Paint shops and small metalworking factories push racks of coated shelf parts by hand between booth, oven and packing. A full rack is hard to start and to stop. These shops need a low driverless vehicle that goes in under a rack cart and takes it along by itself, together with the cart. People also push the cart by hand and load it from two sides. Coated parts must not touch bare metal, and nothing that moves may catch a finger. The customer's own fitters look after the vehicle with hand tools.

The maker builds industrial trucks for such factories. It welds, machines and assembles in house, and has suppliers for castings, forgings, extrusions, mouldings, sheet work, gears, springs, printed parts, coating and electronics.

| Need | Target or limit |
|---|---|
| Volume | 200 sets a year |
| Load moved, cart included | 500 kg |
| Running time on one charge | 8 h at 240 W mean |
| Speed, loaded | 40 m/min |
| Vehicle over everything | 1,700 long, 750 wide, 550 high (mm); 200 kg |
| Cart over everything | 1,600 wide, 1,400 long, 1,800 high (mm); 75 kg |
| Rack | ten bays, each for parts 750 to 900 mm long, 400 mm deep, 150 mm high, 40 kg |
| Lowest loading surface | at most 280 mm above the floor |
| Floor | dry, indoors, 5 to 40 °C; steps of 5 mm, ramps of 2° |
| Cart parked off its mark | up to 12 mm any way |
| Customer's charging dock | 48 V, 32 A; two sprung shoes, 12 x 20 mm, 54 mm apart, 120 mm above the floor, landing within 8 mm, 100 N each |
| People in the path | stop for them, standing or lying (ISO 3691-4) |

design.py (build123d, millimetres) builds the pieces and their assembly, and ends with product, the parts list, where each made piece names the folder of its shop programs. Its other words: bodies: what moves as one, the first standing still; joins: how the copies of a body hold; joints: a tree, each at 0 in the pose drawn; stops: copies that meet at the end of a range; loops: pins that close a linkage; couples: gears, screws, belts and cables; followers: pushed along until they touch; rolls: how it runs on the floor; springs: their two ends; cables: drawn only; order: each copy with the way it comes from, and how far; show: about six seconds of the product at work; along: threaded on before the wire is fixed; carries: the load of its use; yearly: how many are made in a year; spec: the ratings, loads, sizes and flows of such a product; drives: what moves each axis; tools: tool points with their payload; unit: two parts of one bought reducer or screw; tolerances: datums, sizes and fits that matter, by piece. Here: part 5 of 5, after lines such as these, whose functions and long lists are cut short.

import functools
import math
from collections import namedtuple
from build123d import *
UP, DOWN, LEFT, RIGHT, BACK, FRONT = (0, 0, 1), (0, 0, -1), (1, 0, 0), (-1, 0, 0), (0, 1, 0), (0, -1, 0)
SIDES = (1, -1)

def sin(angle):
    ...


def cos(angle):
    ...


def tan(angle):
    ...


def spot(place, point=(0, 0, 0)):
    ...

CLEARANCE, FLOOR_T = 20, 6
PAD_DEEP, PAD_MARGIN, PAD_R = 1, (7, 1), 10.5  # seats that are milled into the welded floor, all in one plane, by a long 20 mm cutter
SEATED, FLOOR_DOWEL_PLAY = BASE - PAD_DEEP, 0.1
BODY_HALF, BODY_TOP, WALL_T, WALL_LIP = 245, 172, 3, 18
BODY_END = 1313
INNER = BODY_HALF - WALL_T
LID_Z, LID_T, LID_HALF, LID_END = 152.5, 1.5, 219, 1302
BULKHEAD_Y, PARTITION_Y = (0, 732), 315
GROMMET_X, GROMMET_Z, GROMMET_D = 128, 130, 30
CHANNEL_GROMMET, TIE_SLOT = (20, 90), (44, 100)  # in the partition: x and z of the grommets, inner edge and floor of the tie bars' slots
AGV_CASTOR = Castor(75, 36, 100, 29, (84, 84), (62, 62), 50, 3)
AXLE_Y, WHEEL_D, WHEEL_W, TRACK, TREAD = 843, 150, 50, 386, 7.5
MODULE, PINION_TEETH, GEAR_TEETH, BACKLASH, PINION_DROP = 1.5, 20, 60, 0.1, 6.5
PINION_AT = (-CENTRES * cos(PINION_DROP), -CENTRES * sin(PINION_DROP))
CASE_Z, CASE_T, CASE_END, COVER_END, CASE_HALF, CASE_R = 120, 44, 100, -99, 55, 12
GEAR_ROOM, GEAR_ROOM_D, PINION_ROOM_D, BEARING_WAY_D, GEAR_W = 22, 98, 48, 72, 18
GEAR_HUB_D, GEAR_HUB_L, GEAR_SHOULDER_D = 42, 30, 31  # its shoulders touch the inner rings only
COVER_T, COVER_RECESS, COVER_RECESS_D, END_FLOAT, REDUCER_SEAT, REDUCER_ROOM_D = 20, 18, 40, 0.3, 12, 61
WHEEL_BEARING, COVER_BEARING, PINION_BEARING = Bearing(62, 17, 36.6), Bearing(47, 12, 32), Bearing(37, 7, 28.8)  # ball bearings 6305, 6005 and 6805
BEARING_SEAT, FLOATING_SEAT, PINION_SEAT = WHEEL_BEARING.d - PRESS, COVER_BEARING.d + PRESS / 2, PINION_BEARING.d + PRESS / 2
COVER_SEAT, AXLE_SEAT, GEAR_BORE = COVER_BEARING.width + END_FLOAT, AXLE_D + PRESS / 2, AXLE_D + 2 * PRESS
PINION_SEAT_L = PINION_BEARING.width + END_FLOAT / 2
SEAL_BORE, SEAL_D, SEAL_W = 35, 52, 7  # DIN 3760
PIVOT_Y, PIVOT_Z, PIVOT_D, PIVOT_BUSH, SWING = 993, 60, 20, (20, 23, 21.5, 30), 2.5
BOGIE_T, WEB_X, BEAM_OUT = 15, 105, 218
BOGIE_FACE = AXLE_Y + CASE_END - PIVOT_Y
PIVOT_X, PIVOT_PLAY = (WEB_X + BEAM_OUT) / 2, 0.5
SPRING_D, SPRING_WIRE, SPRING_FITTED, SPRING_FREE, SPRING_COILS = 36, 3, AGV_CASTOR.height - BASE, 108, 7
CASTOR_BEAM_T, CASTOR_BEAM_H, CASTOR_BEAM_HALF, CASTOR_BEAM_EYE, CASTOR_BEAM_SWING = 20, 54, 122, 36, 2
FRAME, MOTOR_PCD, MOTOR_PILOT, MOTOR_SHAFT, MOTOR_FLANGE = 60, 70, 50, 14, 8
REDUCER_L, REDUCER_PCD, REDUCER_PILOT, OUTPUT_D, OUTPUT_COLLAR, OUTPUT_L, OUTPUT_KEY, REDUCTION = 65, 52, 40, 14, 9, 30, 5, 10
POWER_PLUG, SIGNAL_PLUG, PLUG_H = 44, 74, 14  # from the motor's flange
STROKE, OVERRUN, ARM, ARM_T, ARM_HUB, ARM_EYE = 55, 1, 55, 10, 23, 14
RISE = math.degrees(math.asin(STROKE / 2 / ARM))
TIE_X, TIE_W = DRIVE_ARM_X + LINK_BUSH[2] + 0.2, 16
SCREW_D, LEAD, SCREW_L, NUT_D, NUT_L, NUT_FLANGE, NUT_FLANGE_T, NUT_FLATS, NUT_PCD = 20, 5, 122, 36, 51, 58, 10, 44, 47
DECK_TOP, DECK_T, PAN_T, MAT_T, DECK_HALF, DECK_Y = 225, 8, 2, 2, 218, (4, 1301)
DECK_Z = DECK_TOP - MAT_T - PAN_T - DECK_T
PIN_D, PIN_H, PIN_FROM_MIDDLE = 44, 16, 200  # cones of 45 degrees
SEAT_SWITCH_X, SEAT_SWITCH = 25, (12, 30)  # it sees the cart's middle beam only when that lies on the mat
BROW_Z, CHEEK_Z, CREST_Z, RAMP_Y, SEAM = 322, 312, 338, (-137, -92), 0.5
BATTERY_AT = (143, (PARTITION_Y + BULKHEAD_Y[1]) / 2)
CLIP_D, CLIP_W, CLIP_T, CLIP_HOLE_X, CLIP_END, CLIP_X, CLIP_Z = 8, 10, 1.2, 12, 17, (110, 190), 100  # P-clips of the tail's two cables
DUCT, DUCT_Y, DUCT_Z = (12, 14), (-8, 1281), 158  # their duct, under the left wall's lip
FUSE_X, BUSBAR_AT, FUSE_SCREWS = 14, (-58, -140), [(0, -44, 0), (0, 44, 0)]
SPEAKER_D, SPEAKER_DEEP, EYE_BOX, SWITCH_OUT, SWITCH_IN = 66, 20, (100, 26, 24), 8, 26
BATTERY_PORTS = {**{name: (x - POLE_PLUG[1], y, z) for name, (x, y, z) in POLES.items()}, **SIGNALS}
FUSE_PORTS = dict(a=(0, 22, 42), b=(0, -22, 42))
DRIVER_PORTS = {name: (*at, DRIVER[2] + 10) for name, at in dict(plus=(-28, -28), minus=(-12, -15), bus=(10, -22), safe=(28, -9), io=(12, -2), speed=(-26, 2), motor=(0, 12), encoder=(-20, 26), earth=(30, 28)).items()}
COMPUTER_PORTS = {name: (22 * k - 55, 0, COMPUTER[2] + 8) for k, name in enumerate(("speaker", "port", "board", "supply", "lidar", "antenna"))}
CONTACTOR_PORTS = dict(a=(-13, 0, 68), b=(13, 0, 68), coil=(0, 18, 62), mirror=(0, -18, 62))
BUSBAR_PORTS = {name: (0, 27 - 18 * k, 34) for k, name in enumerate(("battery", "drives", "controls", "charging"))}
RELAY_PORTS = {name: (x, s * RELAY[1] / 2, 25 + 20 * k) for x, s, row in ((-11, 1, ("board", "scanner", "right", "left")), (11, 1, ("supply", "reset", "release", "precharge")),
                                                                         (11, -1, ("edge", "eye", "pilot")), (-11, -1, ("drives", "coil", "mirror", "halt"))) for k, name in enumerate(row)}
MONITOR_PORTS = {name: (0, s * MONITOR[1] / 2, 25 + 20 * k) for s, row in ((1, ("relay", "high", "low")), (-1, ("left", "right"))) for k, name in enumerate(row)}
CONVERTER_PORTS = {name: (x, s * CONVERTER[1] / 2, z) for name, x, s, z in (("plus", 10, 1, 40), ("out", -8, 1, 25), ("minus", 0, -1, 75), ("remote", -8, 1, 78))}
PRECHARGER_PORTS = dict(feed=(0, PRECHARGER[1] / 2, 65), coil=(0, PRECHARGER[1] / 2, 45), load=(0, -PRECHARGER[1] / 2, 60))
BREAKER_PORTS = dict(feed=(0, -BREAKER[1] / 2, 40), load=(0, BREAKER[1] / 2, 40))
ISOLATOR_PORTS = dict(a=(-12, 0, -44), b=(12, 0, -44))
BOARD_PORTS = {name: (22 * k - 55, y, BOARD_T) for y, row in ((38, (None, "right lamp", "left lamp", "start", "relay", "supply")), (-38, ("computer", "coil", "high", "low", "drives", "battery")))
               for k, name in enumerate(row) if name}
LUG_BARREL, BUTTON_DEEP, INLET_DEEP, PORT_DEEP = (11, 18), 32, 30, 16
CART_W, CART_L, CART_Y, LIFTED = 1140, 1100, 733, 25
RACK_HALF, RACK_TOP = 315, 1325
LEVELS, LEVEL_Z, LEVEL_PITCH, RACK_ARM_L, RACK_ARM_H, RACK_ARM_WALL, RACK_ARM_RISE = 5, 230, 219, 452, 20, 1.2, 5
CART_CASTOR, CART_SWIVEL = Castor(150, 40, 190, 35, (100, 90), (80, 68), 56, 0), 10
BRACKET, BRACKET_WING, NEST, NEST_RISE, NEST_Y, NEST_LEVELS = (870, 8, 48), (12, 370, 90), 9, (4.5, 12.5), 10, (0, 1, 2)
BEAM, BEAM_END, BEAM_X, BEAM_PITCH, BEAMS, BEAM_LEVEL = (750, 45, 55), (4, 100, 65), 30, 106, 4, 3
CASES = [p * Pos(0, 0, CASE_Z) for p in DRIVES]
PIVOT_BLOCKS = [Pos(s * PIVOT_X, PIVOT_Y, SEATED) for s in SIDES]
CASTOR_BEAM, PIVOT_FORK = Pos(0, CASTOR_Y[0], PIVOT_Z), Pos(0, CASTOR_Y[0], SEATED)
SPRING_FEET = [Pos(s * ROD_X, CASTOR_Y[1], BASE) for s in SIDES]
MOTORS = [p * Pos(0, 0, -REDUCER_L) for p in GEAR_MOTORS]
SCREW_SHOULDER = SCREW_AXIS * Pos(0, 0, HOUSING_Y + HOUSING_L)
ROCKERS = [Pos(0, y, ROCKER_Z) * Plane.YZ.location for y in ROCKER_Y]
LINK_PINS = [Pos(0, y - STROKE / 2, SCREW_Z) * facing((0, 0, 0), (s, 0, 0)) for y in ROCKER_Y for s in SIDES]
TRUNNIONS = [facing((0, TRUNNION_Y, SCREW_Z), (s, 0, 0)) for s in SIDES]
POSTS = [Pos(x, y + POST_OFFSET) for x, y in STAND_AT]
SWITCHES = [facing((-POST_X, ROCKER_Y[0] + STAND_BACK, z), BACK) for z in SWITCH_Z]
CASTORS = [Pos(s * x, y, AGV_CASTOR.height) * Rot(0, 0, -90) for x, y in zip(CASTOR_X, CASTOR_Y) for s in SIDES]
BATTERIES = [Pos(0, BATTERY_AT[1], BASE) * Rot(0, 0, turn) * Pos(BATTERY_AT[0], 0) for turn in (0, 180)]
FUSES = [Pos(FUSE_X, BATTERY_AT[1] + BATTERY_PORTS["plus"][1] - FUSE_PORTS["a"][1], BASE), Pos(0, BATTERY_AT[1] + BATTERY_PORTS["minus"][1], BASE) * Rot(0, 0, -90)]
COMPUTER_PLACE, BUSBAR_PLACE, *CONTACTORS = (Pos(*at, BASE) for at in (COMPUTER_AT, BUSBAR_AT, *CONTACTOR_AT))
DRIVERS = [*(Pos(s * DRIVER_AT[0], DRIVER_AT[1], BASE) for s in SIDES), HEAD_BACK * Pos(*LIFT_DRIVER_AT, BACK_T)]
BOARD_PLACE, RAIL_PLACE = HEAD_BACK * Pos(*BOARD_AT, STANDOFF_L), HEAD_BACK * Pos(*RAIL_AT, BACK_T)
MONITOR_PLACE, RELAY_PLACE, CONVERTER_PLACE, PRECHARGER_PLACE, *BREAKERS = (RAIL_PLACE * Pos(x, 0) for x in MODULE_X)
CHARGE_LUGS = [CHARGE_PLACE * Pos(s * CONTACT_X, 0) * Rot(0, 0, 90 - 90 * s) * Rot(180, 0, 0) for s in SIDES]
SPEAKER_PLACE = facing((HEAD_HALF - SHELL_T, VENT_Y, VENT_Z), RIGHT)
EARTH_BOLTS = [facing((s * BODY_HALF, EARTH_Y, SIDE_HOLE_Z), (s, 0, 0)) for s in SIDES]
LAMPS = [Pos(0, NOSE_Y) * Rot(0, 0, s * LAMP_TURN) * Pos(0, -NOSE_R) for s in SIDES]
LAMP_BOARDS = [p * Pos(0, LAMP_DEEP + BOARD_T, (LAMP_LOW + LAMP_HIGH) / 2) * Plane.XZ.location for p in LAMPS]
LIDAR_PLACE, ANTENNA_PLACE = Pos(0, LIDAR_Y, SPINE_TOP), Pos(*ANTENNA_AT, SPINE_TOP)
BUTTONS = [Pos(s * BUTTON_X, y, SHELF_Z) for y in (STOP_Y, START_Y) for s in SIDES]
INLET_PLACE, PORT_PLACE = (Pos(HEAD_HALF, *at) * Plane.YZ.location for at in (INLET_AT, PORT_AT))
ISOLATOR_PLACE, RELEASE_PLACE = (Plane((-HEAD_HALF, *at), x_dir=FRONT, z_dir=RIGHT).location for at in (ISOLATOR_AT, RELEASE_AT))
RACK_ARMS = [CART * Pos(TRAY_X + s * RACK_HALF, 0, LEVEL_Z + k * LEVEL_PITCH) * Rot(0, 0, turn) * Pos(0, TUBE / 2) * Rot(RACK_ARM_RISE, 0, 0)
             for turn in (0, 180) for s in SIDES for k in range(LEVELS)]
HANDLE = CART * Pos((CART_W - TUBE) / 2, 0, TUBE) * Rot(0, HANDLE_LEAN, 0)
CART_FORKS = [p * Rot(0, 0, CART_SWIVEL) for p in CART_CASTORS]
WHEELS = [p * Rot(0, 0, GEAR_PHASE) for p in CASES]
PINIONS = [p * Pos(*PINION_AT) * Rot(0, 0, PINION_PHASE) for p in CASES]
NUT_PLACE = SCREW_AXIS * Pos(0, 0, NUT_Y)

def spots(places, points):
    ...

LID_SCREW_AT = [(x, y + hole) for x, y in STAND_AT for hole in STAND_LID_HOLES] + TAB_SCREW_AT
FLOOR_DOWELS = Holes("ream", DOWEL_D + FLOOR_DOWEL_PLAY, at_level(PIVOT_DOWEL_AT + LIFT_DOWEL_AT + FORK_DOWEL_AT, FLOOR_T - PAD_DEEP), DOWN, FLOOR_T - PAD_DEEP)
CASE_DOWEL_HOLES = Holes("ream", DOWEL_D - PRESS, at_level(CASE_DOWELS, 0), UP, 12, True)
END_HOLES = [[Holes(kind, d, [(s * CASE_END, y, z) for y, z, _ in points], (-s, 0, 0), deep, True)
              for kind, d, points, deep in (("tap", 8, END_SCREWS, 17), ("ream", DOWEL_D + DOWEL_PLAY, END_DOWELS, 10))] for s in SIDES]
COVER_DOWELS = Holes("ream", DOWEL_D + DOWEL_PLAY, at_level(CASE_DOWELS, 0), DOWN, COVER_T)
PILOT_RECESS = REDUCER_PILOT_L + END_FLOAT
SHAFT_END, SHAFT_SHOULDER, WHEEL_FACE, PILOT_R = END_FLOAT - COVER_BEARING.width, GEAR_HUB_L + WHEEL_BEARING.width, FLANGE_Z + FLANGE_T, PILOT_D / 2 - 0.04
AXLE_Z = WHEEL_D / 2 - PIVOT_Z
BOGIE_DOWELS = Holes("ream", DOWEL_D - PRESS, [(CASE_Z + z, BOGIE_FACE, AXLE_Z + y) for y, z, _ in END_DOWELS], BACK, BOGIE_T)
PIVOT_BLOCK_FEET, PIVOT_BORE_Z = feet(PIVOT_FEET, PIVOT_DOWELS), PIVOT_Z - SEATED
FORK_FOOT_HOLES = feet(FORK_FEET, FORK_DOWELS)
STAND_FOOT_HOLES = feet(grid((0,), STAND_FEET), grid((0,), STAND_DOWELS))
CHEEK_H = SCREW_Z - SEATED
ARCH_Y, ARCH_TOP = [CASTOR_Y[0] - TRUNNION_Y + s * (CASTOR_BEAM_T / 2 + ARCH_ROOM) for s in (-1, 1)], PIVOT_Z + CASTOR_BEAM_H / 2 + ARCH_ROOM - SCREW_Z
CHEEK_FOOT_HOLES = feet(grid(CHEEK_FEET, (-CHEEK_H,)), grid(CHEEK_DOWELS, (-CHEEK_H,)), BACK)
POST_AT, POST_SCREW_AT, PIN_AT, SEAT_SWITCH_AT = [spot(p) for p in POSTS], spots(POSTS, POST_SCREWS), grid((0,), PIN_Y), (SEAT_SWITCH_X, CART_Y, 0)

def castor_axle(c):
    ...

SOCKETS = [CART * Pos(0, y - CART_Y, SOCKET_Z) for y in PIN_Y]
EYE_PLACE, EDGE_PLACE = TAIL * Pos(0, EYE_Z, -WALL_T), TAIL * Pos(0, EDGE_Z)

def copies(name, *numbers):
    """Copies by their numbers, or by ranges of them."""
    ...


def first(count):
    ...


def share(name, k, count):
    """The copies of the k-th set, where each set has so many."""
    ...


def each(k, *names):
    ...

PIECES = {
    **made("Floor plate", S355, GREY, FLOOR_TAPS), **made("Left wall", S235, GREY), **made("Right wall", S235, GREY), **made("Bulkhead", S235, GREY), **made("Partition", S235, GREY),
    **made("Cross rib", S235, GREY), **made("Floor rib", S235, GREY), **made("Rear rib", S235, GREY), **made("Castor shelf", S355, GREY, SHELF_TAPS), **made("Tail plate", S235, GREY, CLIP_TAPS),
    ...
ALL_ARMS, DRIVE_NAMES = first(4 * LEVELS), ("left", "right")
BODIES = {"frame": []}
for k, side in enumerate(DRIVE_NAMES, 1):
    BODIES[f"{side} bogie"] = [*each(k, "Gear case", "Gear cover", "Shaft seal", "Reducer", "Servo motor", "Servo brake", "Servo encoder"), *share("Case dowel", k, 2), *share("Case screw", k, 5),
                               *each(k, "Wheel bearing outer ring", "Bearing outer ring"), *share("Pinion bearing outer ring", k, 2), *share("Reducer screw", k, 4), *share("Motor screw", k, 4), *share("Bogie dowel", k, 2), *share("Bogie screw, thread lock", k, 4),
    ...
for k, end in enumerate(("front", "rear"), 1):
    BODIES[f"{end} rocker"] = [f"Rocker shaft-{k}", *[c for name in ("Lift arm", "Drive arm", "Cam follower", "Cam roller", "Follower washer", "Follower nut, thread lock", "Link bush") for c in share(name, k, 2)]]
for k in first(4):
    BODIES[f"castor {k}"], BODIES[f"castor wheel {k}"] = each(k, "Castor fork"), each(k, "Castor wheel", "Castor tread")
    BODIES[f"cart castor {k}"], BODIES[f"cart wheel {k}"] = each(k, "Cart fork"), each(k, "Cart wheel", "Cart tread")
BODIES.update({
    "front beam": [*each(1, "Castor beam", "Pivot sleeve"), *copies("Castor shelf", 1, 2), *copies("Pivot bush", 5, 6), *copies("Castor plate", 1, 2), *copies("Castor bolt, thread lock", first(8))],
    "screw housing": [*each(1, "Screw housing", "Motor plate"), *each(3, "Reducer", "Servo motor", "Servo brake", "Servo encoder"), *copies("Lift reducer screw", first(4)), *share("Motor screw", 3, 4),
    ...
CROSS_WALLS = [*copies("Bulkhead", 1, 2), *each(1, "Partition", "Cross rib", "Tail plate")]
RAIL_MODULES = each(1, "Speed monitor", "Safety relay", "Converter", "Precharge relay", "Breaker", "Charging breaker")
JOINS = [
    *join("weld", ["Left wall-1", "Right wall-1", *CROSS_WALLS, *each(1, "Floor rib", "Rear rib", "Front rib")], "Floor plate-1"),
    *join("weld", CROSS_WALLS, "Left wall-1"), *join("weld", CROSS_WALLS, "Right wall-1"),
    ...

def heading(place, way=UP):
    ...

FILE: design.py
def joint(name, kind, parent, at, axis, limits=None, moves=None, **more):
    return {"name": name, "type": kind, "on": parent, "moves": moves or name, "at": list(at), "axis": list(axis), **({"range": list(limits)} if limits else {}), **more}


ROCK = (-2 * RISE - 2, 1.5)
JOINTS = [
    joint("lift", "slide", "frame", spot(POSTS[0], (0, 0, LID_Z)), UP, (-STROKE - OVERRUN, OVERRUN), "deck"),
    joint("front rocker", "hinge", "frame", spot(ROCKERS[0]), LEFT, ROCK), joint("rear rocker", "hinge", "frame", spot(ROCKERS[1]), LEFT, ROCK),
    joint("screw housing", "hinge", "frame", spot(TRUNNIONS[0]), LEFT, (-1, 4)),
    joint("ball nut", "slide", "screw housing", spot(NUT_PLACE), BACK, (-OVERRUN, STROKE + OVERRUN + 0.5)),
    joint("ball screw", "hinge", "screw housing", spot(SCREW_SHOULDER), BACK), joint("lift rotor", "hinge", "screw housing", spot(MOTORS[2]), BACK),
    *[joint(f"{side} tie", "hinge", "ball nut", spot(p, (0, 0, TIE_X)), LEFT, (-4, 1)) for side, p in zip(DRIVE_NAMES, LINK_PINS)],
    *[joint(name, "slide", "frame", spot(p), DOWN, (0, 4)) for name, p in zip(("left stop", "right stop", "start button"), BUTTONS)], joint("selector", "hinge", "frame", spot(BUTTONS[3]), UP, (0, 90)),
    joint("brake release", "hinge", "frame", spot(RELEASE_PLACE), RIGHT, (0, 90)), joint("isolator", "hinge", "frame", spot(ISOLATOR_PLACE), RIGHT, (0, 90)),
    # The cart is a vehicle of its own: it stands on its castors while the AGV drives in under it or out, and rides on the deck only when lifted. Here it slides on the deck's pins
    joint("cart", "slide", "deck", spot(SOCKETS[0]), UP, (0, DECK_TOP + PIN_H - LIFTED), lifts_off=True, comes_out=True),
    joint("front suspension", "hinge", "frame", spot(CASTOR_BEAM), BACK, (-CASTOR_BEAM_SWING, CASTOR_BEAM_SWING), "front beam"),
]
for side, case, motor, pivot in zip(DRIVE_NAMES, CASES, MOTORS, PIVOT_BLOCKS):
    JOINTS += [joint(f"{side} suspension", "hinge", "frame", spot(pivot, (0, 0, PIVOT_BORE_Z)), RIGHT, (-SWING, SWING), f"{side} bogie"),
               joint(f"{side} wheel", "hinge", f"{side} bogie", spot(case), LEFT), joint(f"{side} pinion", "hinge", f"{side} bogie", spot(case, (*PINION_AT, 0)), LEFT),
               joint(f"{side} rotor", "hinge", f"{side} bogie", spot(motor), LEFT)]
for k, (place, carrier) in enumerate(zip(CASTORS, ("front beam", "front beam", "left bogie", "right bogie")), 1):
    JOINTS += [joint(f"castor {k}", "hinge", carrier, spot(place), UP), joint(f"castor wheel {k}", "hinge", f"castor {k}", spot(place, castor_axle(AGV_CASTOR)), LEFT)]
for k, place in enumerate(CART_FORKS, 1):
    JOINTS += [joint(f"cart castor {k}", "hinge", "cart", spot(place), UP), joint(f"cart wheel {k}", "hinge", f"cart castor {k}", spot(place, castor_axle(CART_CASTOR)), heading(place, BACK))]

# The harness
# Ties and all plugs but the batteries' poles are left out, and a signal or 24 V cable of several cores is one line
def cable(d, colour, *corners, starts_on="frame", riding=1):
    """A cable that runs straight from corner to corner, and round each at over three diameters. So many corners move with its start."""
    points = [Vector(*c) for c in corners]
    ways = [(b - a).normalized() for a, b in zip(points, points[1:])]
    through = [(starts_on, points[0], ways[0])]
    for k, (corner, into, out) in enumerate(zip(points[1:], ways, ways[1:])):
        back, body = 3.15 * d * tan(into.get_angle(out) / 2), starts_on if k < riding else "frame"
        if back > 0.01:
            through += [(body, corner - into * back, into), (body, corner + out * back, out)]
    through.append(("frame", points[-1], ways[-1]))
    return {"d": d, "finish": f"{colour} rubber", "through": [[body, [round(v, 2) for v in at], [round(v, 3) for v in way]] for body, at, way in through]}


def at(point, x=None, y=None, z=None):
    return tuple(old if new is None else new for old, new in zip(point, (x, y, z)))


def lane(s, k, y):
    """A cable's own place in the loom that runs through the front bulkhead's grommet of one side: the middle, or one of eight round it."""
    dx, dz = (0, 0) if k is None else (8 * cos(45 * k), 8 * sin(45 * k))
    return s * (GROMMET_X + dx), y, GROMMET_Z + dz


def channel(s, k, y):
    """One of five places in the partition's grommet of one side."""
    return s * (CHANNEL_GROMMET[0] + 7 * cos(72 * k)), y, CHANNEL_GROMMET[1] + 7 * sin(72 * k)


def bridge(start, end, z):
    return start, at(start, z=z), at(end, z=z), end


def ports(place, table):
    return {name: spot(place, point) for name, point in table.items()}


def harness():
    left_battery, right_battery = (ports(p, BATTERY_PORTS) for p in BATTERIES)
    left, right, lift = (ports(p, DRIVER_PORTS) for p in DRIVERS)
    by_hand, main, charging = (ports(p, CONTACTOR_PORTS) for p in CONTACTORS)
    (fuse, link_fuse), (breaker, charge_breaker) = ([ports(p, table) for p in places] for places, table in ((FUSES, FUSE_PORTS), (BREAKERS, BREAKER_PORTS)))
    busbar, computer, board, isolator = ports(BUSBAR_PLACE, BUSBAR_PORTS), ports(COMPUTER_PLACE, COMPUTER_PORTS), ports(BOARD_PLACE, BOARD_PORTS), ports(ISOLATOR_PLACE, ISOLATOR_PORTS)
    relay, monitor, converter, precharger = ports(RELAY_PLACE, RELAY_PORTS), ports(MONITOR_PLACE, MONITOR_PORTS), ports(CONVERTER_PLACE, CONVERTER_PORTS), ports(PRECHARGER_PLACE, PRECHARGER_PORTS)
    power, signal = ([spot(p, (0, FRAME / 2 + PLUG_H, -z)) for p in MOTORS] for z in (POWER_PLUG, SIGNAL_PLUG))
    lugs = [spot(p, (LUG_BARREL[0], 0, LUG_BARREL[1])) for p in CHARGE_LUGS]
    *buttons, release = [spot(p, (0, 0, -BUTTON_DEEP)) for p in (*BUTTONS, RELEASE_PLACE)]
    inlet, port, speaker = spot(INLET_PLACE, (0, 0, -INLET_DEEP)), spot(PORT_PLACE, (0, 0, -PORT_DEEP)), spot(SPEAKER_PLACE, (0, 0, SPEAKER_DEEP))
    eye, edge, lidar = spot(EYE_PLACE, (-EYE_BOX[0] / 2, 0, -EYE_BOX[2] / 2)), spot(EDGE_PLACE, (0, 0, -8)), spot(LIDAR_PLACE, (0, 0, -12))
    antenna, seated = spot(ANTENNA_PLACE, (0, 0, -8)), at(SEAT_SWITCH_AT, z=DECK_Z + DECK_T + PAN_T - SEAT_SWITCH[1])
    under, behind, ahead = 95, PARTITION_Y + 25, PARTITION_Y - 25  # every cable that crosses a tie bar does so under it

    def to_board(name, y):
        return at(board[name], y=y), board[name]

    def down_to(end, z):
        return at(end, z=z), end

    def forward(s, k, j):
        """Through the partition, under a tie bar, and up into a lane."""
        x, _, z = channel(s, k, 0)
        return channel(s, k, behind), channel(s, k, ahead), (x + s * 65, ahead - 45, z + 6), lane(s, j, ahead - 80)

    def to_drive(s, k, end):
        """Through the partition, under a tie bar, and down to a terminal."""
        return channel(s, k, behind), channel(s, k, end[1]), *down_to(end, channel(s, k, 0)[2])

    def to_lift(name, y=-85):
        return at(lift[name], y=y), lift[name]

    def from_tail(s):
        """Through the clips on the tail plate, up outside the skirt, and forward through the duct."""
        x, y, low, high = INNER - DUCT[0] / 2 + 2 * s, BODY_END - WALL_T - CLIP_T - CLIP_D / 2, CLIP_Z - s * CLIP_D / 4, DUCT_Z + 2 * s
        return (CLIP_X[0] - 20, y, low), (x, y, low), (x, y, high), (x, -40 + 11 * s, high)

    def service_loop(button, width=30):
        """Enough to lift the cover off and unplug it."""
        x = button[0] - math.copysign(width, button[0])
        return button, at(button, z=220), at(button, x=x, z=220), at(button, x=x, z=314)

    return [
        cable(7, "red", left_battery["plus"], *down_to(fuse["a"], under)), cable(7, "black", left_battery["minus"], *down_to(link_fuse["a"], under)),
        cable(7, "red", right_battery["plus"], *down_to(link_fuse["b"], under)),
        cable(7, "red", fuse["b"], channel(1, 2, fuse["b"][1]), *forward(1, 2, None)[1:], lane(1, None, -45), *down_to(main["a"], GROMMET_Z)),
        cable(7, "black", right_battery["minus"], at(right_battery["minus"], x=-FUSE_X), *forward(-1, 2, None), lane(-1, None, isolator["a"][1]), at(isolator["a"], x=-200), isolator["a"]),
        cable(7, "black", isolator["b"], at(isolator["b"], x=-150), *down_to(busbar["battery"], isolator["b"][2])),
        cable(6, "red", main["b"], at(main["b"], z=148), lane(1, 4, -35), lane(1, 4, 150), (95, 205, under), *down_to(left["plus"], under - 5)),
        cable(6, "black", busbar["drives"], at(busbar["drives"], z=155), lane(-1, 4, -45), lane(-1, 4, 200), *down_to(right["minus"], GROMMET_Z - 12)),
        *[cable(d, colour, *bridge(left[name], right[name], z)) for name, d, colour, z in (("plus", 6, "red", 89), ("minus", 6, "black", 89), ("bus", 4, "violet", 83), ("safe", 4, "yellow", 83))],
        cable(6, "red", main["b"], at(main["b"], z=lift["plus"][2]), *to_lift("plus", -160)), cable(6, "black", busbar["drives"], at(busbar["drives"], z=lift["minus"][2]), *to_lift("minus")),
        cable(6, "red", *bridge(main["a"], charge_breaker["feed"], 165)), cable(6, "red", *bridge(charge_breaker["load"], charging["a"], 312)), cable(6, "red", *bridge(charging["a"], by_hand["a"], 116)),
        cable(7, "red", lugs[0], at(lugs[0], y=-184), (150, -184, 150), (253, -184, 150), *down_to(charging["b"], 150)),
        cable(7, "black", lugs[1], at(lugs[1], y=-167), busbar["charging"]),
        cable(6, "red", inlet, at(inlet, x=240), *down_to(by_hand["b"], 190)), cable(6, "black", inlet, at(inlet, x=245), (60, -150, 215), *down_to(busbar["charging"], 215)),
        cable(3, "grey", inlet, at(inlet, x=255), *down_to(by_hand["coil"], 140)), cable(3, "yellow", *bridge(by_hand["mirror"], relay["pilot"], 170)),
        cable(7, "orange", power[0], at(power[0], z=135), (12, BATTERY_AT[1], 130), *to_drive(1, 1, left["motor"]), starts_on="left bogie"),
        cable(5, "green", signal[0], at(signal[0], z=129), (27, BATTERY_AT[1] + 60, 120), *to_drive(1, 0, left["encoder"]), starts_on="left bogie"),
        cable(7, "orange", power[1], at(power[1], z=136), (-13, AXLE_Y - 20, 138), (-13, BATTERY_AT[1], 130), *to_drive(-1, 1, right["motor"]), starts_on="right bogie"),
        cable(5, "green", signal[1], at(signal[1], z=129), (-42, AXLE_Y - 30, 129), (-34, BATTERY_AT[1], 120), *to_drive(-1, 0, right["encoder"]), starts_on="right bogie"),
        cable(7, "orange", power[2], at(power[2], z=185), (45, -120, 230), *to_lift("motor", -115), starts_on="screw housing"),
        cable(5, "green", signal[2], at(signal[2], z=180), (-45, -150, 235), *to_lift("encoder", -110), starts_on="screw housing"),
        cable(3, "grey", seated, at(seated, z=120), (36, BATTERY_AT[1] + 78, 112), (4, BATTERY_AT[1] - 27, 105), *forward(1, 3, 6), lane(1, 6, -70), (60, -85, 180), *to_lift("io"), starts_on="deck", riding=0),
        cable(4, "violet", right["bus"], at(right["bus"], z=112), lane(-1, 5, 205), lane(-1, 5, -40), *to_board("drives", -40)),
        cable(4, "violet", *to_board("drives", -75)[::-1], (-70, -75, 190), *to_lift("bus", -75)),
        cable(4, "violet", left_battery["bus_out"], right_battery["bus_in"]),
        cable(4, "violet", right_battery["bus_out"], at(right_battery["bus_out"], x=channel(-1, 3, 0)[0]), *forward(-1, 3, 7), lane(-1, 7, -50), *to_board("battery", -50)),
        cable(3, "blue", right_battery["aux"], at(right_battery["aux"], x=channel(-1, 4, 0)[0]), *forward(-1, 4, 2), lane(-1, 2, -120), at(release, x=-215), release),
        cable(3, "blue", release, at(release, x=-225), (-130, -135, 150), lane(-1, 3, -70), lane(-1, 3, 225), (-95, right["io"][1], under + 7), *down_to(right["io"], under + 7)), cable(3, "blue", *bridge(right["io"], left["io"], 80)),
        cable(3, "yellow", release, at(release, x=-240), (-200, -150, 270), (70, -115, 310), *down_to(relay["release"], 310)),
        *[cable(3, "grey", start, at(start, y=y), lane(-1, k, y), lane(-1, k, -32), *to_board(name, -32))
          for start, y, k, name in zip(spots(SWITCHES, [(0, 0, SWITCH_OUT)]), (PARTITION_Y - 9, PARTITION_Y - 6), (1, 0), ("high", "low"))],
        *[cable(3, "yellow", *to_board(name, y)[::-1], (-70, y, z), *down_to(monitor[name], z)) for name, y, z in (("high", -58, 316), ("low", -64, 322))],
        cable(4, "yellow", left["speed"], at(left["speed"], z=under + 6), (95, left["speed"][1] - 20, under + 6), lane(1, 3, 215), lane(1, 3, monitor["left"][1]), *down_to(monitor["left"], 175)),
        cable(4, "yellow", right["speed"], at(right["speed"], z=108), lane(-1, 6, 230), lane(-1, 6, -60), (-70, -60, 184), *down_to(monitor["right"], 184)),
        cable(3, "yellow", *bridge(monitor["relay"], relay["board"], 308)),
        cable(4, "yellow", eye, at(eye, x=62), *from_tail(-1), *down_to(relay["eye"], DUCT_Z + 20)),
        cable(4, "yellow", edge, at(edge, y=BODY_END - 26), (60, BODY_END - 26, 66), *from_tail(1), *down_to(relay["edge"], DUCT_Z + 20)),
        cable(6, "red", *bridge(main["a"], breaker["feed"], 178)), cable(3, "red", *bridge(breaker["load"], converter["plus"], 320)),
        cable(3, "red", *bridge(breaker["load"], precharger["feed"], 308)), cable(3, "red", *bridge(precharger["load"], main["b"], 158)), cable(3, "yellow", *bridge(relay["precharge"], precharger["coil"], 314)),
        cable(3, "black", *bridge(busbar["controls"], converter["minus"], 185)), cable(3, "blue", *bridge(converter["out"], relay["supply"], 310)),
        cable(4, "blue", converter["out"], at(converter["out"], z=325), (80, -40, 325), (0, -40, 300), *to_board("supply", -40)),
        cable(4, "blue", converter["out"], at(converter["out"], z=335), (75, -60, 335), (0, -80, 270), *down_to(computer["supply"], 200)),
        cable(3, "grey", relay["board"], at(relay["board"], z=314), (70, -50, 314), (0, -50, 292), *to_board("relay", -50)),
        cable(3, "yellow", *bridge(relay["coil"], main["coil"], 152)), cable(3, "yellow", *bridge(relay["mirror"], main["mirror"], 142)),
        cable(4, "yellow", relay["drives"], at(relay["drives"], z=170), lane(1, 2, relay["drives"][1]), lane(1, 2, 215), *down_to(left["safe"], GROMMET_Z)),
        cable(4, "yellow", relay["drives"], at(relay["drives"], z=188), (55, -70, 188), *to_lift("safe", -70)),
        cable(3, "yellow", relay["halt"], at(relay["halt"], z=160), lane(1, 0, -60), lane(1, 0, 225), *down_to(left["io"], GROMMET_Z)), cable(3, "yellow", *bridge(left["io"], right["io"], 85)),
        cable(3, "grey", charging["coil"], at(charging["coil"], z=187), (0, -115, 230), *to_board("coil", -55)),
        cable(4, "yellow", *service_loop(buttons[0]), *down_to(relay["left"], 322)), cable(4, "yellow", *service_loop(buttons[1]), (0, -120, 318), *down_to(relay["right"], 326)),
        cable(4, "grey", *service_loop(buttons[2]), (60, -130, 300), *to_board("start", -70)), cable(3, "yellow", *service_loop(buttons[2], 45), *down_to(relay["reset"], 330)),
        cable(4, "grey", *service_loop(buttons[3]), (-90, -90, 316), (80, -90, 316), (100, -82, 345), *down_to(converter["remote"], 345)),
        *[cable(3, "yellow", stud, at(stud, x=s * 208), at(stud, x=s * 208, y=drive["earth"][1]), (s * 175, drive["earth"][1], 84), *down_to(drive["earth"], 84))
          for s, stud, drive in zip(SIDES, spots(EARTH_BOLTS, [(0, 0, -16)]), (left, right))],
        *[cable(4, "grey", spot(p), spot(p, (0, 0, -35)), (0.3 * spot(p)[0] - 60, -135, 280), *to_board(f"{side} lamp", -80)) for p, side in zip(LAMP_BOARDS, DRIVE_NAMES)],
        cable(4, "grey", *down_to(computer["board"], 160)[::-1], *to_board("computer", -45)),
        cable(5, "blue", lidar, at(lidar, z=260), *down_to(computer["lidar"], 190)), cable(4, "yellow", lidar, at(lidar, z=295), (70, -100, 320), *down_to(relay["scanner"], 320)),
        cable(4, "black", antenna, at(antenna, z=295), *down_to(computer["antenna"], 200)),
        cable(4, "blue", port, at(port, x=255), (245, -122, 205), (0, -135, 240), *down_to(computer["port"], 215)),
        cable(4, "grey", speaker, at(speaker, x=250), (205, -120, 245), (0, -145, 250), *down_to(computer["speaker"], 230)),
    ]


def put(these, way=UP, travel=40):
    return {"put": [these] if isinstance(these, str) else these, "from": [round(v, 4) for v in way], "travel": travel}


def group(name, *steps):
    return {"group": name, "steps": list(steps)}


def start(*these):
    return {"put": list(these)}


def reducer(k):
    return each(k, "Reducer", "Reducer output", "Reducer input")


def motor_steps(k, way):
    return [put(each(k, "Servo motor", "Servo rotor", "Servo brake", "Servo encoder"), way, 40), put(share("Motor screw", k, 4), way, 140)]


def castor_steps(k):
    return [put(each(k, "Castor plate", "Castor fork", "Castor wheel", "Castor tread"), DOWN, 100), put(share("Castor bolt, thread lock", k, 4), DOWN, 100)]


def castor_beam_steps():
    return [group("pivot fork", start("Pivot fork-1"), put(copies("Foot dowel", 17, 18), DOWN, 20)),
            group("front beam", start("Castor beam-1"), put("Pivot sleeve-1", FRONT, 50), put(copies("Castor shelf", 1, 2), UP, 20), put("Pivot bush-5", BACK, 25), put("Pivot bush-6", FRONT, 25),
                  put("@pivot fork", DOWN, 70), put("Pivot pin-3", FRONT, 130), put("Circlip-3", BACK, 10), put("Set screw, thread lock-5", UP, 20)),
            put("@front beam", UP, 170), put(copies("Floor screw, thread lock", range(29, 33)), DOWN, 25)]


def drive_steps(k, s):
    out, inward = (s, 0, 0), (-s, 0, 0)
    return [
        group(f"cover {k}", start(f"Gear cover-{k}"), put(reducer(k), inward, 50), put(share("Reducer screw", k, 4), out, 25)),
        group(f"gears {k}", start(f"Pinion-{k}"),  # both bearings are pressed on at the bench, with the pinion's other end on the anvil
              *[put(each(n, "Pinion bearing outer ring", "Pinion bearing inner ring"), way, 10) for n, way in ((2 * k - 1, out), (2 * k, inward))],
              put(f"Wheel gear-{k}", heading(PINIONS[k - 1], LEFT), 15)),  # its rim lies between those bearings, so gear and pinion slide into the case together, in mesh
        group(f"wheel {k}", start(f"Wheel centre-{k}"), {"put": [f"Tyre-{k}"], "in_place": "poured"}),  # injected round the centre in its mould
        group(f"bogie {k}", start(f"Bogie flange-{k}"), put(each(k, "Bogie web", "Bogie beam"), BACK, 20), put(f"Bogie shelf-{k}", inward, 20), put(share("Bogie dowel", k, 2), FRONT, 15)),
        group(f"pivot {k}", start(f"Pivot block-{k}"), put(f"Pivot bush-{2 * k - 1}", LEFT, 25), put(f"Pivot bush-{2 * k}", RIGHT, 25), put(share("Foot dowel", k, 2), DOWN, 20)),
        group(f"cap {k}", start(f"Rod cap-{k}"), put(f"Droop buffer-{k}", DOWN, 10)),
        group(f"drive {k}", start(f"Gear case-{k}"), put(share("Case dowel", k, 2), inward, 15),
              put(each(k, "Wheel bearing outer ring", "Wheel bearing inner ring"), inward, 50), put(f"Shaft seal-{k}", out, 12), put(f"Wheel shaft-{k}", out, 70),
              {"put": [f"Axle key-{k}"], "path": [[round(5 * v, 3) for v in heading(WHEELS[k - 1], LEFT)], [-s * 45, 0, 0]]}, put(f"@gears {k}", inward, 45),
              put(each(k, "Bearing outer ring", "Bearing inner ring"), inward, 20),
              put(f"Axle washer-{k}", inward, 15), put(f"Axle screw, thread lock-{k}", inward, 25), put(f"@cover {k}", inward, 40),
              put(share("Case screw", k, 5), inward, 80), *motor_steps(k, inward),
              put(f"@wheel {k}", out, 30), put(share("Wheel screw, thread lock", k, 6), out, 50), put(f"@bogie {k}", BACK, 20), put(share("Bogie screw, thread lock", k, 4), BACK, 40),
              put(f"@pivot {k}", DOWN, 70), put(f"Pivot pin-{k}", out, 130), put(f"Circlip-{k}", inward, 10), put(f"Set screw, thread lock-{k}", UP, 20), *castor_steps(k + 2)),
        put(f"Spring rod-{k}", UP, 160), put(f"Floor screw, thread lock-{8 + k}", DOWN, 25), put(f"Bump buffer-{k}", UP, 160), put(f"Suspension spring-{k}", UP, 160),
        put(f"@drive {k}", UP, 190), put(share("Floor screw, thread lock", k, 4), DOWN, 25), put(f"@cap {k}", UP, 60), put(f"Rod screw, thread lock-{k}", UP, 40), put(f"Hole plug-{k}", out, 15)]


def rocker_steps(k):
    steps = [start(f"Rocker shaft-{k}")]
    for n, s in enumerate(SIDES, 2 * k - 1):
        out, inward = (s, 0, 0), (-s, 0, 0)
        steps += [put(f"Drive arm-{n}", out, 160), put(f"Lift arm-{n}", out, 50)]
    for n, s in enumerate(SIDES, 2 * k - 1):
        out, inward = (s, 0, 0), (-s, 0, 0)
        steps += [put(f"Link bush-{n}", inward, 15), put(f"Follower washer-{n}", out, 40), put(each(n, "Cam follower", "Cam roller"), out, 40), put(f"Follower nut, thread lock-{n}", inward, 20)]
    return group(f"rocker {k}", *steps)


def stand_steps(n, s):
    return group(f"stand {n}", start(f"Lift stand-{n}"), put(f"Guide bush-{n}", UP, 35), put(f"Rocker bush-{n}", (-s, 0, 0), 20), put(f"Lift post-{n}", DOWN, 200), put(share("Foot dowel", n + 2, 2), DOWN, 20),
                 *([put(copies("Limit switch", 1, 2), BACK, 30)] if n == 2 else []))


def side_steps(k, s):
    out, inward = (s, 0, 0), (-s, 0, 0)
    return [group(f"tie {k}", start(f"Tie bar-{k}"), put(copies("Link bush", 4 + k, 6 + k), inward, 15)),
            group(f"cheek {k}", start(f"Trunnion cheek-{k}"), put(f"Link bush-{7 + 2 * k}", inward, 15), put(f"Link bush-{8 + 2 * k}", out, 15), put(share("Foot dowel", k + 6, 2), DOWN, 20))]


ORDER = [
    start("Floor plate-1"), put(each(1, "Cross rib", "Floor rib", "Rear rib"), UP, 100),
    *[group(name, start(wall), put(share("Chassis nut", k, 2), DOWN, 10), *([put(copies("Bulkhead nut", first(4)), BACK, 10)] if k == 1 else []))
      for k, (name, wall) in enumerate(zip(("bulkhead 1", "bulkhead 2", "partition"), CROSS_WALLS), 1)],
    group("tail", start("Tail plate-1"), put(share("Chassis nut", 4, 2), FRONT, 10)),
    put("@bulkhead 1", FRONT, 300), put("Front rib-1", UP, 150), put("@bulkhead 2", UP, 150), put("@partition", UP, 150), put("@tail", BACK, 20),
    put("Left wall-1", LEFT, 30), put("Right wall-1", RIGHT, 30), put(copies("Grommet", 1, 2), FRONT, 12), put(copies("Grommet", 3, 4), BACK, 12),
    *[step for k, s in enumerate(SIDES, 1) for step in (put(f"Earth screw, thread lock-{k}", (s, 0, 0), 20), put(f"Earth nut-{k}", (-s, 0, 0), 20))],
    *castor_beam_steps(), *castor_steps(1), *castor_steps(2), put(copies("Corner glide", 1, 2), DOWN, 10), put(copies("Cable clip", 1, 2), FRONT, 20), put(copies("Clip screw, thread lock", 1, 2), FRONT, 20),
    put("Tail sensor-1", FRONT, 10), put(copies("Sensor screw", 1, 2), BACK, 12), put("Contact edge-1", BACK, 15), put(copies("Edge screw, thread lock", 1, 2), BACK, 30),
    *drive_steps(1, 1), *drive_steps(2, -1),
    {"put": copies("Servo drive", 1, 2), "path": [[0, -30, 0], [0, 0, 160]]}, put(copies("Main fuse", 1, 2), UP, 160), put(copies("Unit screw, thread lock", first(8)), UP, 150),
    rocker_steps(1), rocker_steps(2), *[stand_steps(n, s) for n, s in enumerate(SIDES * 2, 1)], *side_steps(1, 1), *side_steps(2, -1),
    group("lift reducer", start("Motor plate-1"), put(reducer(3), FRONT, 40), put(copies("Lift reducer screw", first(4)), BACK, 25)),
    group("spindle", start("Ball screw-1", "Ball nut-1"), put("Nut block-1", FRONT, 130), put(copies("Nut screw", first(4)), BACK, 60)),
    group("actuator", start("Screw housing-1"), put(each(1, "Taper cup", "Taper cone"), BACK, 20), put(each(2, "Taper cup", "Taper cone"), FRONT, 80), put("@spindle", BACK, 70),
          put("Bearing nut-1", FRONT, 70), put("Screw key-1", UP, 40), put("Coupling-1", FRONT, 50), put("@lift reducer", FRONT, 40), put(copies("Plate screw", first(4)), FRONT, 80), put(copies("Set screw, thread lock", 3, 4), UP, 30), *motor_steps(3, FRONT)),
    group("lift", start("@rocker 1"), put("@actuator", UP, 80), put("@tie 1", LEFT, 15), put("@tie 2", RIGHT, 15), put("Link pin-1", LEFT, 50), put("Link pin-2", RIGHT, 50),
          put("@rocker 2", DOWN, 100), put("Tie spacer-1", UP, 40), put("Link pin-3", LEFT, 50), put("Link pin-4", RIGHT, 50),
          put("@cheek 1", LEFT, 30), put("@cheek 2", RIGHT, 30), put("Link pin-5", LEFT, 50), put("Link pin-6", RIGHT, 50),
          *[put(f"@stand {n}", (s, 0, 0), 50) for n, s in enumerate(SIDES * 2, 1)]),
    put("@lift", UP, 170), put(copies("Floor screw, thread lock", range(11, 29)), DOWN, 25),
    group("back", start("Head back-1"), put(copies("Standoff", first(6)), BACK, 15), put("Control board-1", FRONT, 10), put(copies("Board screw", first(6)), FRONT, 12),
          put("Mounting rail-1", FRONT, 10), put(copies("Rail screw", 1, 2), FRONT, 15), put("Servo drive-3", FRONT, 10), put(copies("Drive screw, thread lock", 1, 2), FRONT, 50)),
    put("@back", UP, 200), put(copies("Back screw, thread lock", first(4)), FRONT, 15), put("Cable duct-1", FRONT, BODY_END),
    *[put(unit, FRONT, 120) for unit in each(1, "Navigation computer", "Busbar", "Inlet contactor", "Drive contactor", "Charging contactor")], put(copies("Unit screw, thread lock", range(9, 21)), UP, CREST_Z), put(RAIL_MODULES, FRONT, 250),
    group("block", start("Charging block-1"), put(copies("Charging contact", 1, 2), FRONT, 15), put(copies("Cable lug", 1, 2), BACK, 10), put(copies("Contact screw", 1, 2), BACK, 25)),
    group("spine", start("Head spine-1"), put(copies("Spine nut", 1, 2), UP, 10), put(copies("Spine nut", 3, 4), FRONT, 10), put(copies("Block nut", first(4)), BACK, 10), put(each(1, "Lidar", "Lidar window", "Lidar cap"), UP, 20),
          put(copies("Lidar screw", first(4)), DOWN, 15), put("Antenna-1", UP, 15), put("@block", FRONT, 25), put(copies("Block screw", first(4)), FRONT, 30)),
    put("@spine", FRONT, 250), put(copies("Under screw, thread lock", 1, 2), DOWN, 20), put(copies("Back screw, thread lock", 5, 6), BACK, 15),
    group("lugs 1", start("Cover lug-1"), put(copies("Insert", 1, 2), BACK, 10)), group("lugs 2", start("Cover lug-2"), put(copies("Insert", 3, 4), BACK, 10)),
    group("top", start("Head cover-1"), put("@lugs 1", DOWN, 60), put("@lugs 2", DOWN, 60), *[put(each(k, "Stop button", "Stop head"), UP, 40) for k in first(2)],
          put(each(1, "Start button", "Start head"), UP, 40), put(each(1, "Power selector", "Selector knob"), UP, 40), put(copies("Button nut", first(4)), DOWN, 60)),
    *[group(f"lamp {k}", start(f"Lamp lens-{k}"), put(f"Lamp board-{k}", heading(p, BACK), 10), put(share("Lamp screw", k, 2), heading(p, BACK), 15)) for k, p in enumerate(LAMPS, 1)],
    group("hood", start("Head shell-1"), put(copies("Shell nut", first(6)), FRONT, 10), *[put(f"@lamp {k}", heading(p, BACK), 20) for k, p in enumerate(LAMPS, 1)],
          put(each(1, "Charging inlet", "Inlet cap"), LEFT, 35), put("Service port-1", LEFT, 20), put(each(1, "Inlet nut", "Port nut"), RIGHT, 35), {"put": ["Loudspeaker-1"], "path": [[-60, 0, 0], [0, 0, 150]]},
          put(each(1, "Battery isolator", "Isolator knob"), RIGHT, 50), put(each(1, "Brake release", "Release key"), RIGHT, 40), put(["Isolator nut-1", "Button nut-5"], LEFT, 50)),
    {"put": ["@hood"], "path": [[0, -2.5, 0], [0, 0, 460]]}, put(copies("Shell screw, thread lock", first(6)), BACK, 15), put("@top", UP, 170), put(copies("Cover screw", first(4)), BACK, 15),
    put(copies("Battery", 1, 2), UP, 160), *[{"put": each(k, "Plus plug", "Minus plug"), "path": [[-s * 32, 0, 0], [0, 0, 100]]} for k, s in enumerate(SIDES, 1)],
    group("padded lid", start("Rear lid-1"), put(copies("Battery pad", 1, 2), DOWN, 15)),
    {"put": ["Front lid-1"], "path": [[0, 0, 70], [0, 20, 0], [0, 0, 250]]}, put("@padded lid", UP, 320), put(copies("Lid screw, thread lock", first(len(LID_SCREW_AT))), UP, 20), put(copies("Wiper ring", first(4)), UP, 60),
    group("platform", start("Deck-1"), put("Seat switch-1", DOWN, 20), put("Deck pan-1", UP, 70), put("Deck mat-1", UP, 10), put(copies("Deck pin", 1, 2), UP, 10), put(copies("Pin screw, thread lock", 1, 2), DOWN, 25)),
    put("@platform", UP, 260), put(copies("Deck screw, thread lock", first(8)), UP, 30),
    group("rack cart", start("Middle beam-1"), put(copies("Inner rail", first(8)), UP, 50), put("Side rail-1", LEFT, 30), put("Side rail-2", RIGHT, 30), put("End beam-1", BACK, 50), put("End beam-2", FRONT, 50),
          put(copies("Castor pad", first(4)), DOWN, 20), put(copies("Socket plate", 1, 2), UP, 30), put(copies("Upright", 1, 2), UP, 60), put("Tray-1", UP, RACK_TOP), put("Top bar-1", UP, 50),
          put(share("Rack arm", 1, 2 * LEVELS), BACK, 20), put(share("Rack arm", 2, 2 * LEVELS), FRONT, 20), put(copies("Handle leg", 1, 2), UP, 20), put("Handle bar-1", UP, 60),
          put(copies("Handle plug", 1, 2), heading(HANDLE), 20), *[put(share("Arm plug", k, 2 * LEVELS), heading(RACK_ARMS[(k - 1) * 2 * LEVELS], BACK), 20) for k in first(2)],
          {"put": ["Tray mat-1"], "path": [[0, 0, 70], [0, -1200, 0]]}, put(copies("Side liner", first(4)), UP, 60), put(copies("End liner", 1, 2), UP, 60),
          put(share("Upright strip", 1, 2 * LEVELS), heading(RACK_ARMS[0], BACK), 20), put(share("Upright strip", 2, 2 * LEVELS), heading(RACK_ARMS[-1], BACK), 20), put(copies("Arm strip", ALL_ARMS), LEFT, 45),
          *[put(each(k, "Cart castor", "Cart fork", "Cart wheel", "Cart tread"), DOWN, 20) for k in first(4)],
          put(each(1, "Pin socket", "Slotted socket"), DOWN, 40), put(copies("Socket screw, thread lock", first(8)), DOWN, 30),
          put(copies("Cart bolt, thread lock", first(16)), DOWN, 15), put(copies("Bracket nest", first(len(NEST_LEVELS))), UP, 20), put(copies("Shelf beam", first(BEAMS)), UP, 20)),
    put("@rack cart", UP, 450),
]


def dowelled(datums, *tables, more=(), position=0.03):
    """The drawing's bands for a piece that is placed by dowels."""
    holes = [{"at": [a + 2 * b for a, b in zip(p, h.way)], "size": "H7", "position": position} for h in tables for p in h.spots]
    return {"general": "ISO 2768-mK", "datums": datums, "features": [*holes, *more]}


def pinion_bore(d, z, position):
    return {"at": [PINION_AT[0], PINION_AT[1] + d / 2, z], "size": "H7", "position": position}

TOLERANCES = {
    "Gear case": dowelled([[0, CASE_HALF - 3, 0], [BEARING_SEAT / 2, 0, SHAFT_SHOULDER - WHEEL_BEARING.width / 2]], CASE_DOWEL_HOLES, END_HOLES[0][1], END_HOLES[1][1],
                          more=[{"at": [(SEAL_D + BEARING_SEAT) / 4, 0, SHAFT_SHOULDER], "place": 0.05}, pinion_bore(PINION_SEAT, GEAR_ROOM + PINION_SEAT_L / 2, 0.03)]),
    "Gear cover": dowelled([[0, CASE_HALF - 3, 0], [FLOATING_SEAT / 2, 0, -COVER_SEAT / 2]], COVER_DOWELS,
                           more=[{"at": [(COVER_RECESS_D + FLOATING_SEAT) / 4, 0, -COVER_SEAT], "place": 0.05}, pinion_bore(PINION_SEAT, -PINION_SEAT_L / 2, 0.03), pinion_bore(REDUCER_PILOT, PILOT_RECESS / 2 - REDUCER_SEAT, 0.03)]),
    "Wheel gear": {"general": "ISO 2768-mK", "datums": [[1 - GEAR_SHOULDER_D / 2, 0, 0]], "features": [{"at": [1 - GEAR_SHOULDER_D / 2, 0, GEAR_HUB_L], "place": 0.05}]},
    "Bogie flange": dowelled([[BEAM_OUT - 20, BOGIE_FACE, AXLE_Z]], BOGIE_DOWELS),
    "Floor plate": dowelled([[PIVOT_X, PIVOT_Y, FLOOR_T - PAD_DEEP]], FLOOR_DOWELS, position=FLOOR_DOWEL_PLAY),
    "Pivot block": dowelled([[0, 0, 0]], PIVOT_BLOCK_FEET[1]), "Lift stand": dowelled([[7, -4, 0]], STAND_FOOT_HOLES[1]), "Trunnion cheek": dowelled([[ARCH_Y[1] + 5, -CHEEK_H, 0]], CHEEK_FOOT_HOLES[1]),
    "Pivot fork": dowelled([[0, 0, 0]], FORK_FOOT_HOLES[1]),
}

product = {
    "name": "Low under-ride AGV with lifting deck and rack cart",
    "yearly": 200,
    "pieces": PIECES, "bodies": BODIES, "joins": JOINS, "joints": JOINTS,
    "stops": [{"joint": "lift", "at": OVERRUN, "between": ["Lift post-1", "Lift stand-1"]}, {"joint": "lift", "at": -STROKE - OVERRUN, "between": ["Deck-1", "Wiper ring-1"]},
              *[{"joint": f"{side} suspension", "at": s * SWING, "between": [f"Bogie shelf-{k}", f"{buffer}-{k}"]} for k, side in enumerate(DRIVE_NAMES, 1) for s, buffer in zip(SIDES, ("Bump buffer", "Droop buffer"))],
              *[{"joint": "front suspension", "at": s * CASTOR_BEAM_SWING, "between": ["Castor beam-1", "Floor plate-1"]} for s in SIDES]],
    "followers": [{"joint": "lift", "between": ["Lift post-1", "Cam roller-1"], "toward": -1}],
    "loops": [{"between": ["ball nut", "front rocker"], "at": spot(LINK_PINS[0]), "axis": LEFT},
              *[{"between": [f"{side} tie", "rear rocker"], "at": spot(p, (0, 0, TIE_X)), "axis": LEFT} for side, p in zip(DRIVE_NAMES, LINK_PINS[2:])]],
    "couples": [*[{"follows": f"{side} pinion", "drive": f"{side} wheel", "ratio": -GEAR_TEETH / PINION_TEETH, "between": each(k, "Pinion", "Wheel gear")} for k, side in enumerate(DRIVE_NAMES, 1)],
                {"follows": "ball screw", "drive": "ball nut", "ratio": -360 / LEAD, "between": ["Ball screw-1", "Ball nut-1"], "unit": True},
                *[{"follows": rotor, "drive": output, "ratio": REDUCTION, "between": each(k, "Reducer input", "Reducer output"), "unit": True}
                  for k, (rotor, output) in enumerate((("left rotor", "left pinion"), ("right rotor", "right pinion"), ("lift rotor", "ball screw")), 1)]],
    "springs": [{"copy": f"Suspension spring-{k}", "from": ["frame", spot(p)], "to": [f"{side} bogie", spot(p, (0, 0, SPRING_FITTED))]} for k, (side, p) in enumerate(zip(DRIVE_NAMES, SPRING_FEET), 1)],
    "rolls": {"along": FRONT, "wheels": [["left wheel", "Tyre-1"], ["right wheel", "Tyre-2"], *[[f"castor wheel {k}", f"Castor tread-{k}"] for k in first(4)]]},
    "drives": [*[{"joint": f"{side} wheel", "by": each(k, "Servo motor", "Servo rotor"), "rated": 34, "peak": 95, "speed": 600, "brake": True} for k, side in enumerate(DRIVE_NAMES, 1)],
               {"joint": "ball nut", "by": each(3, "Servo motor", "Servo rotor"), "rated": 8000, "peak": 15000, "speed": 25, "brake": True}],
    "tools": [{"on": "Deck-1", "at": (0, sum(DECK_Y) / 2, DECK_TOP), "payload_kg": 500}],
    "carries": [{"on": ["Deck mat-1"], "newtons": 4900}],
    # 48 V, 40 A: two batteries in series on touch-proof plugs, each with a 40 A fuse beside its plus socket; the isolator breaks the minus lead. The drive contactor feeds the three servo drives
    #   (10 mm2 to the contactor, 6 mm2 beyond it) once the precharge relay has filled them; the busbar is the return.
    #   Each drive feeds its motor and brake by an orange cable (4 x 1.5 + 2 x 0.5 mm2) and reads its encoder by a green one; the lift's also reads the seat switch.
    # 48 V, 32 A: charging, through its breaker (6 mm2). The front contacts are dead until the control board closes the charging contactor at the dock;
    #   the socket is dead until the charger's pilot closes the inlet contactor, whose mirror contact then bars driving.
    # 24 V, 5 A: breaker and converter feed the safety relay with its speed monitor, the control board, the computer and the drives' logic. The selector switches the converter.
    #   The supply floats; two leads bond the drives' cases and cable screens to the chassis.
    #   Safety relay (yellow cables), in: both stop buttons, the protective fields of lidar and tail sensor, the contact edge, the speed monitor, the brake release, both mirror contacts
    #   and the start button. Out: the wheel drives' quick stop, all drives' safe torque off, the precharge relay, the drive contactor, and the field select inputs of lidar and
    #   tail sensor, which are two cores of each one's lead.
    #   A field stops the vehicle on its motors (safe stop 1): the quick stop brakes at 0.8 m/s2, in 1 s and 0.5 m, the holding brakes close at standstill, and the torque
    #   goes off after 1.2 s. The contactor stays in, and 2 s after the field is clear the vehicle drives on by itself.
    #   A stop button, the contact edge or the speed monitor takes the torque off at once, drops the contactor and so closes the brakes; only the start button resets these.
    #   Speed monitor, in: both wheels' encoders, from the drives' encoder outputs, and both lift switches. With the deck down the relay selects narrow fields, which pass between
    #   a cart's castors; otherwise fields as wide as the cart. Backward the vehicle creeps at 0.1 m/s and the monitor trips at 0.12: it stops in 11 of the edge's 15 mm.
    #   With the deck up the computer slows the vehicle in curves, and the monitor trips at a limit that falls as the wheels' speeds differ more.
    #   Control board: start button, both lift switches and the relay's state in; lamps and charging contactor out; CAN to the drives and batteries (violet).
    #   Each kind of lead has a socket of its own kind there: supply JST VH 2, outputs XH 2, inputs XH 3, CAN PH 4, the computer's link PH 3.
    #   Computer: feeds and reads the lidar; also the antenna under the cover, the service port, the loudspeaker and the link to the control board.
    # 24 V, 3 A: from the right battery's own outlet through the brake release to both wheel brakes, so that a dead vehicle can be pushed.
    "cables": harness(),
    "order": ORDER,
    "show": [{"light": True, "seconds": 0.5}, {"move": {"roll": 700}, "seconds": 2}, {"move": {"ball nut": LIFTED}, "seconds": 1, "steady": True},
             {"move": {"ball nut": STROKE, "cart": STROKE - LIFTED}, "seconds": 1, "steady": True}, {"move": {"ball nut": LIFTED, "cart": 0}, "seconds": 1, "steady": True},
             {"move": {"ball nut": 0}, "seconds": 1, "steady": True}, {"move": {"roll": 0}, "seconds": 2}],
    "tolerances": TOLERANCES,
    "spec": {"grams": 230000,  # an estimate: vehicle 170 kg, cart 60 kg
             "volts": 48, "watts": 240, "run_hours": 8,
             "work": [{"drive": "ball nut", "by": "motor", "out": "lift", "travel": STROKE, "newtons": 4900, "rated": 8000}]},
}
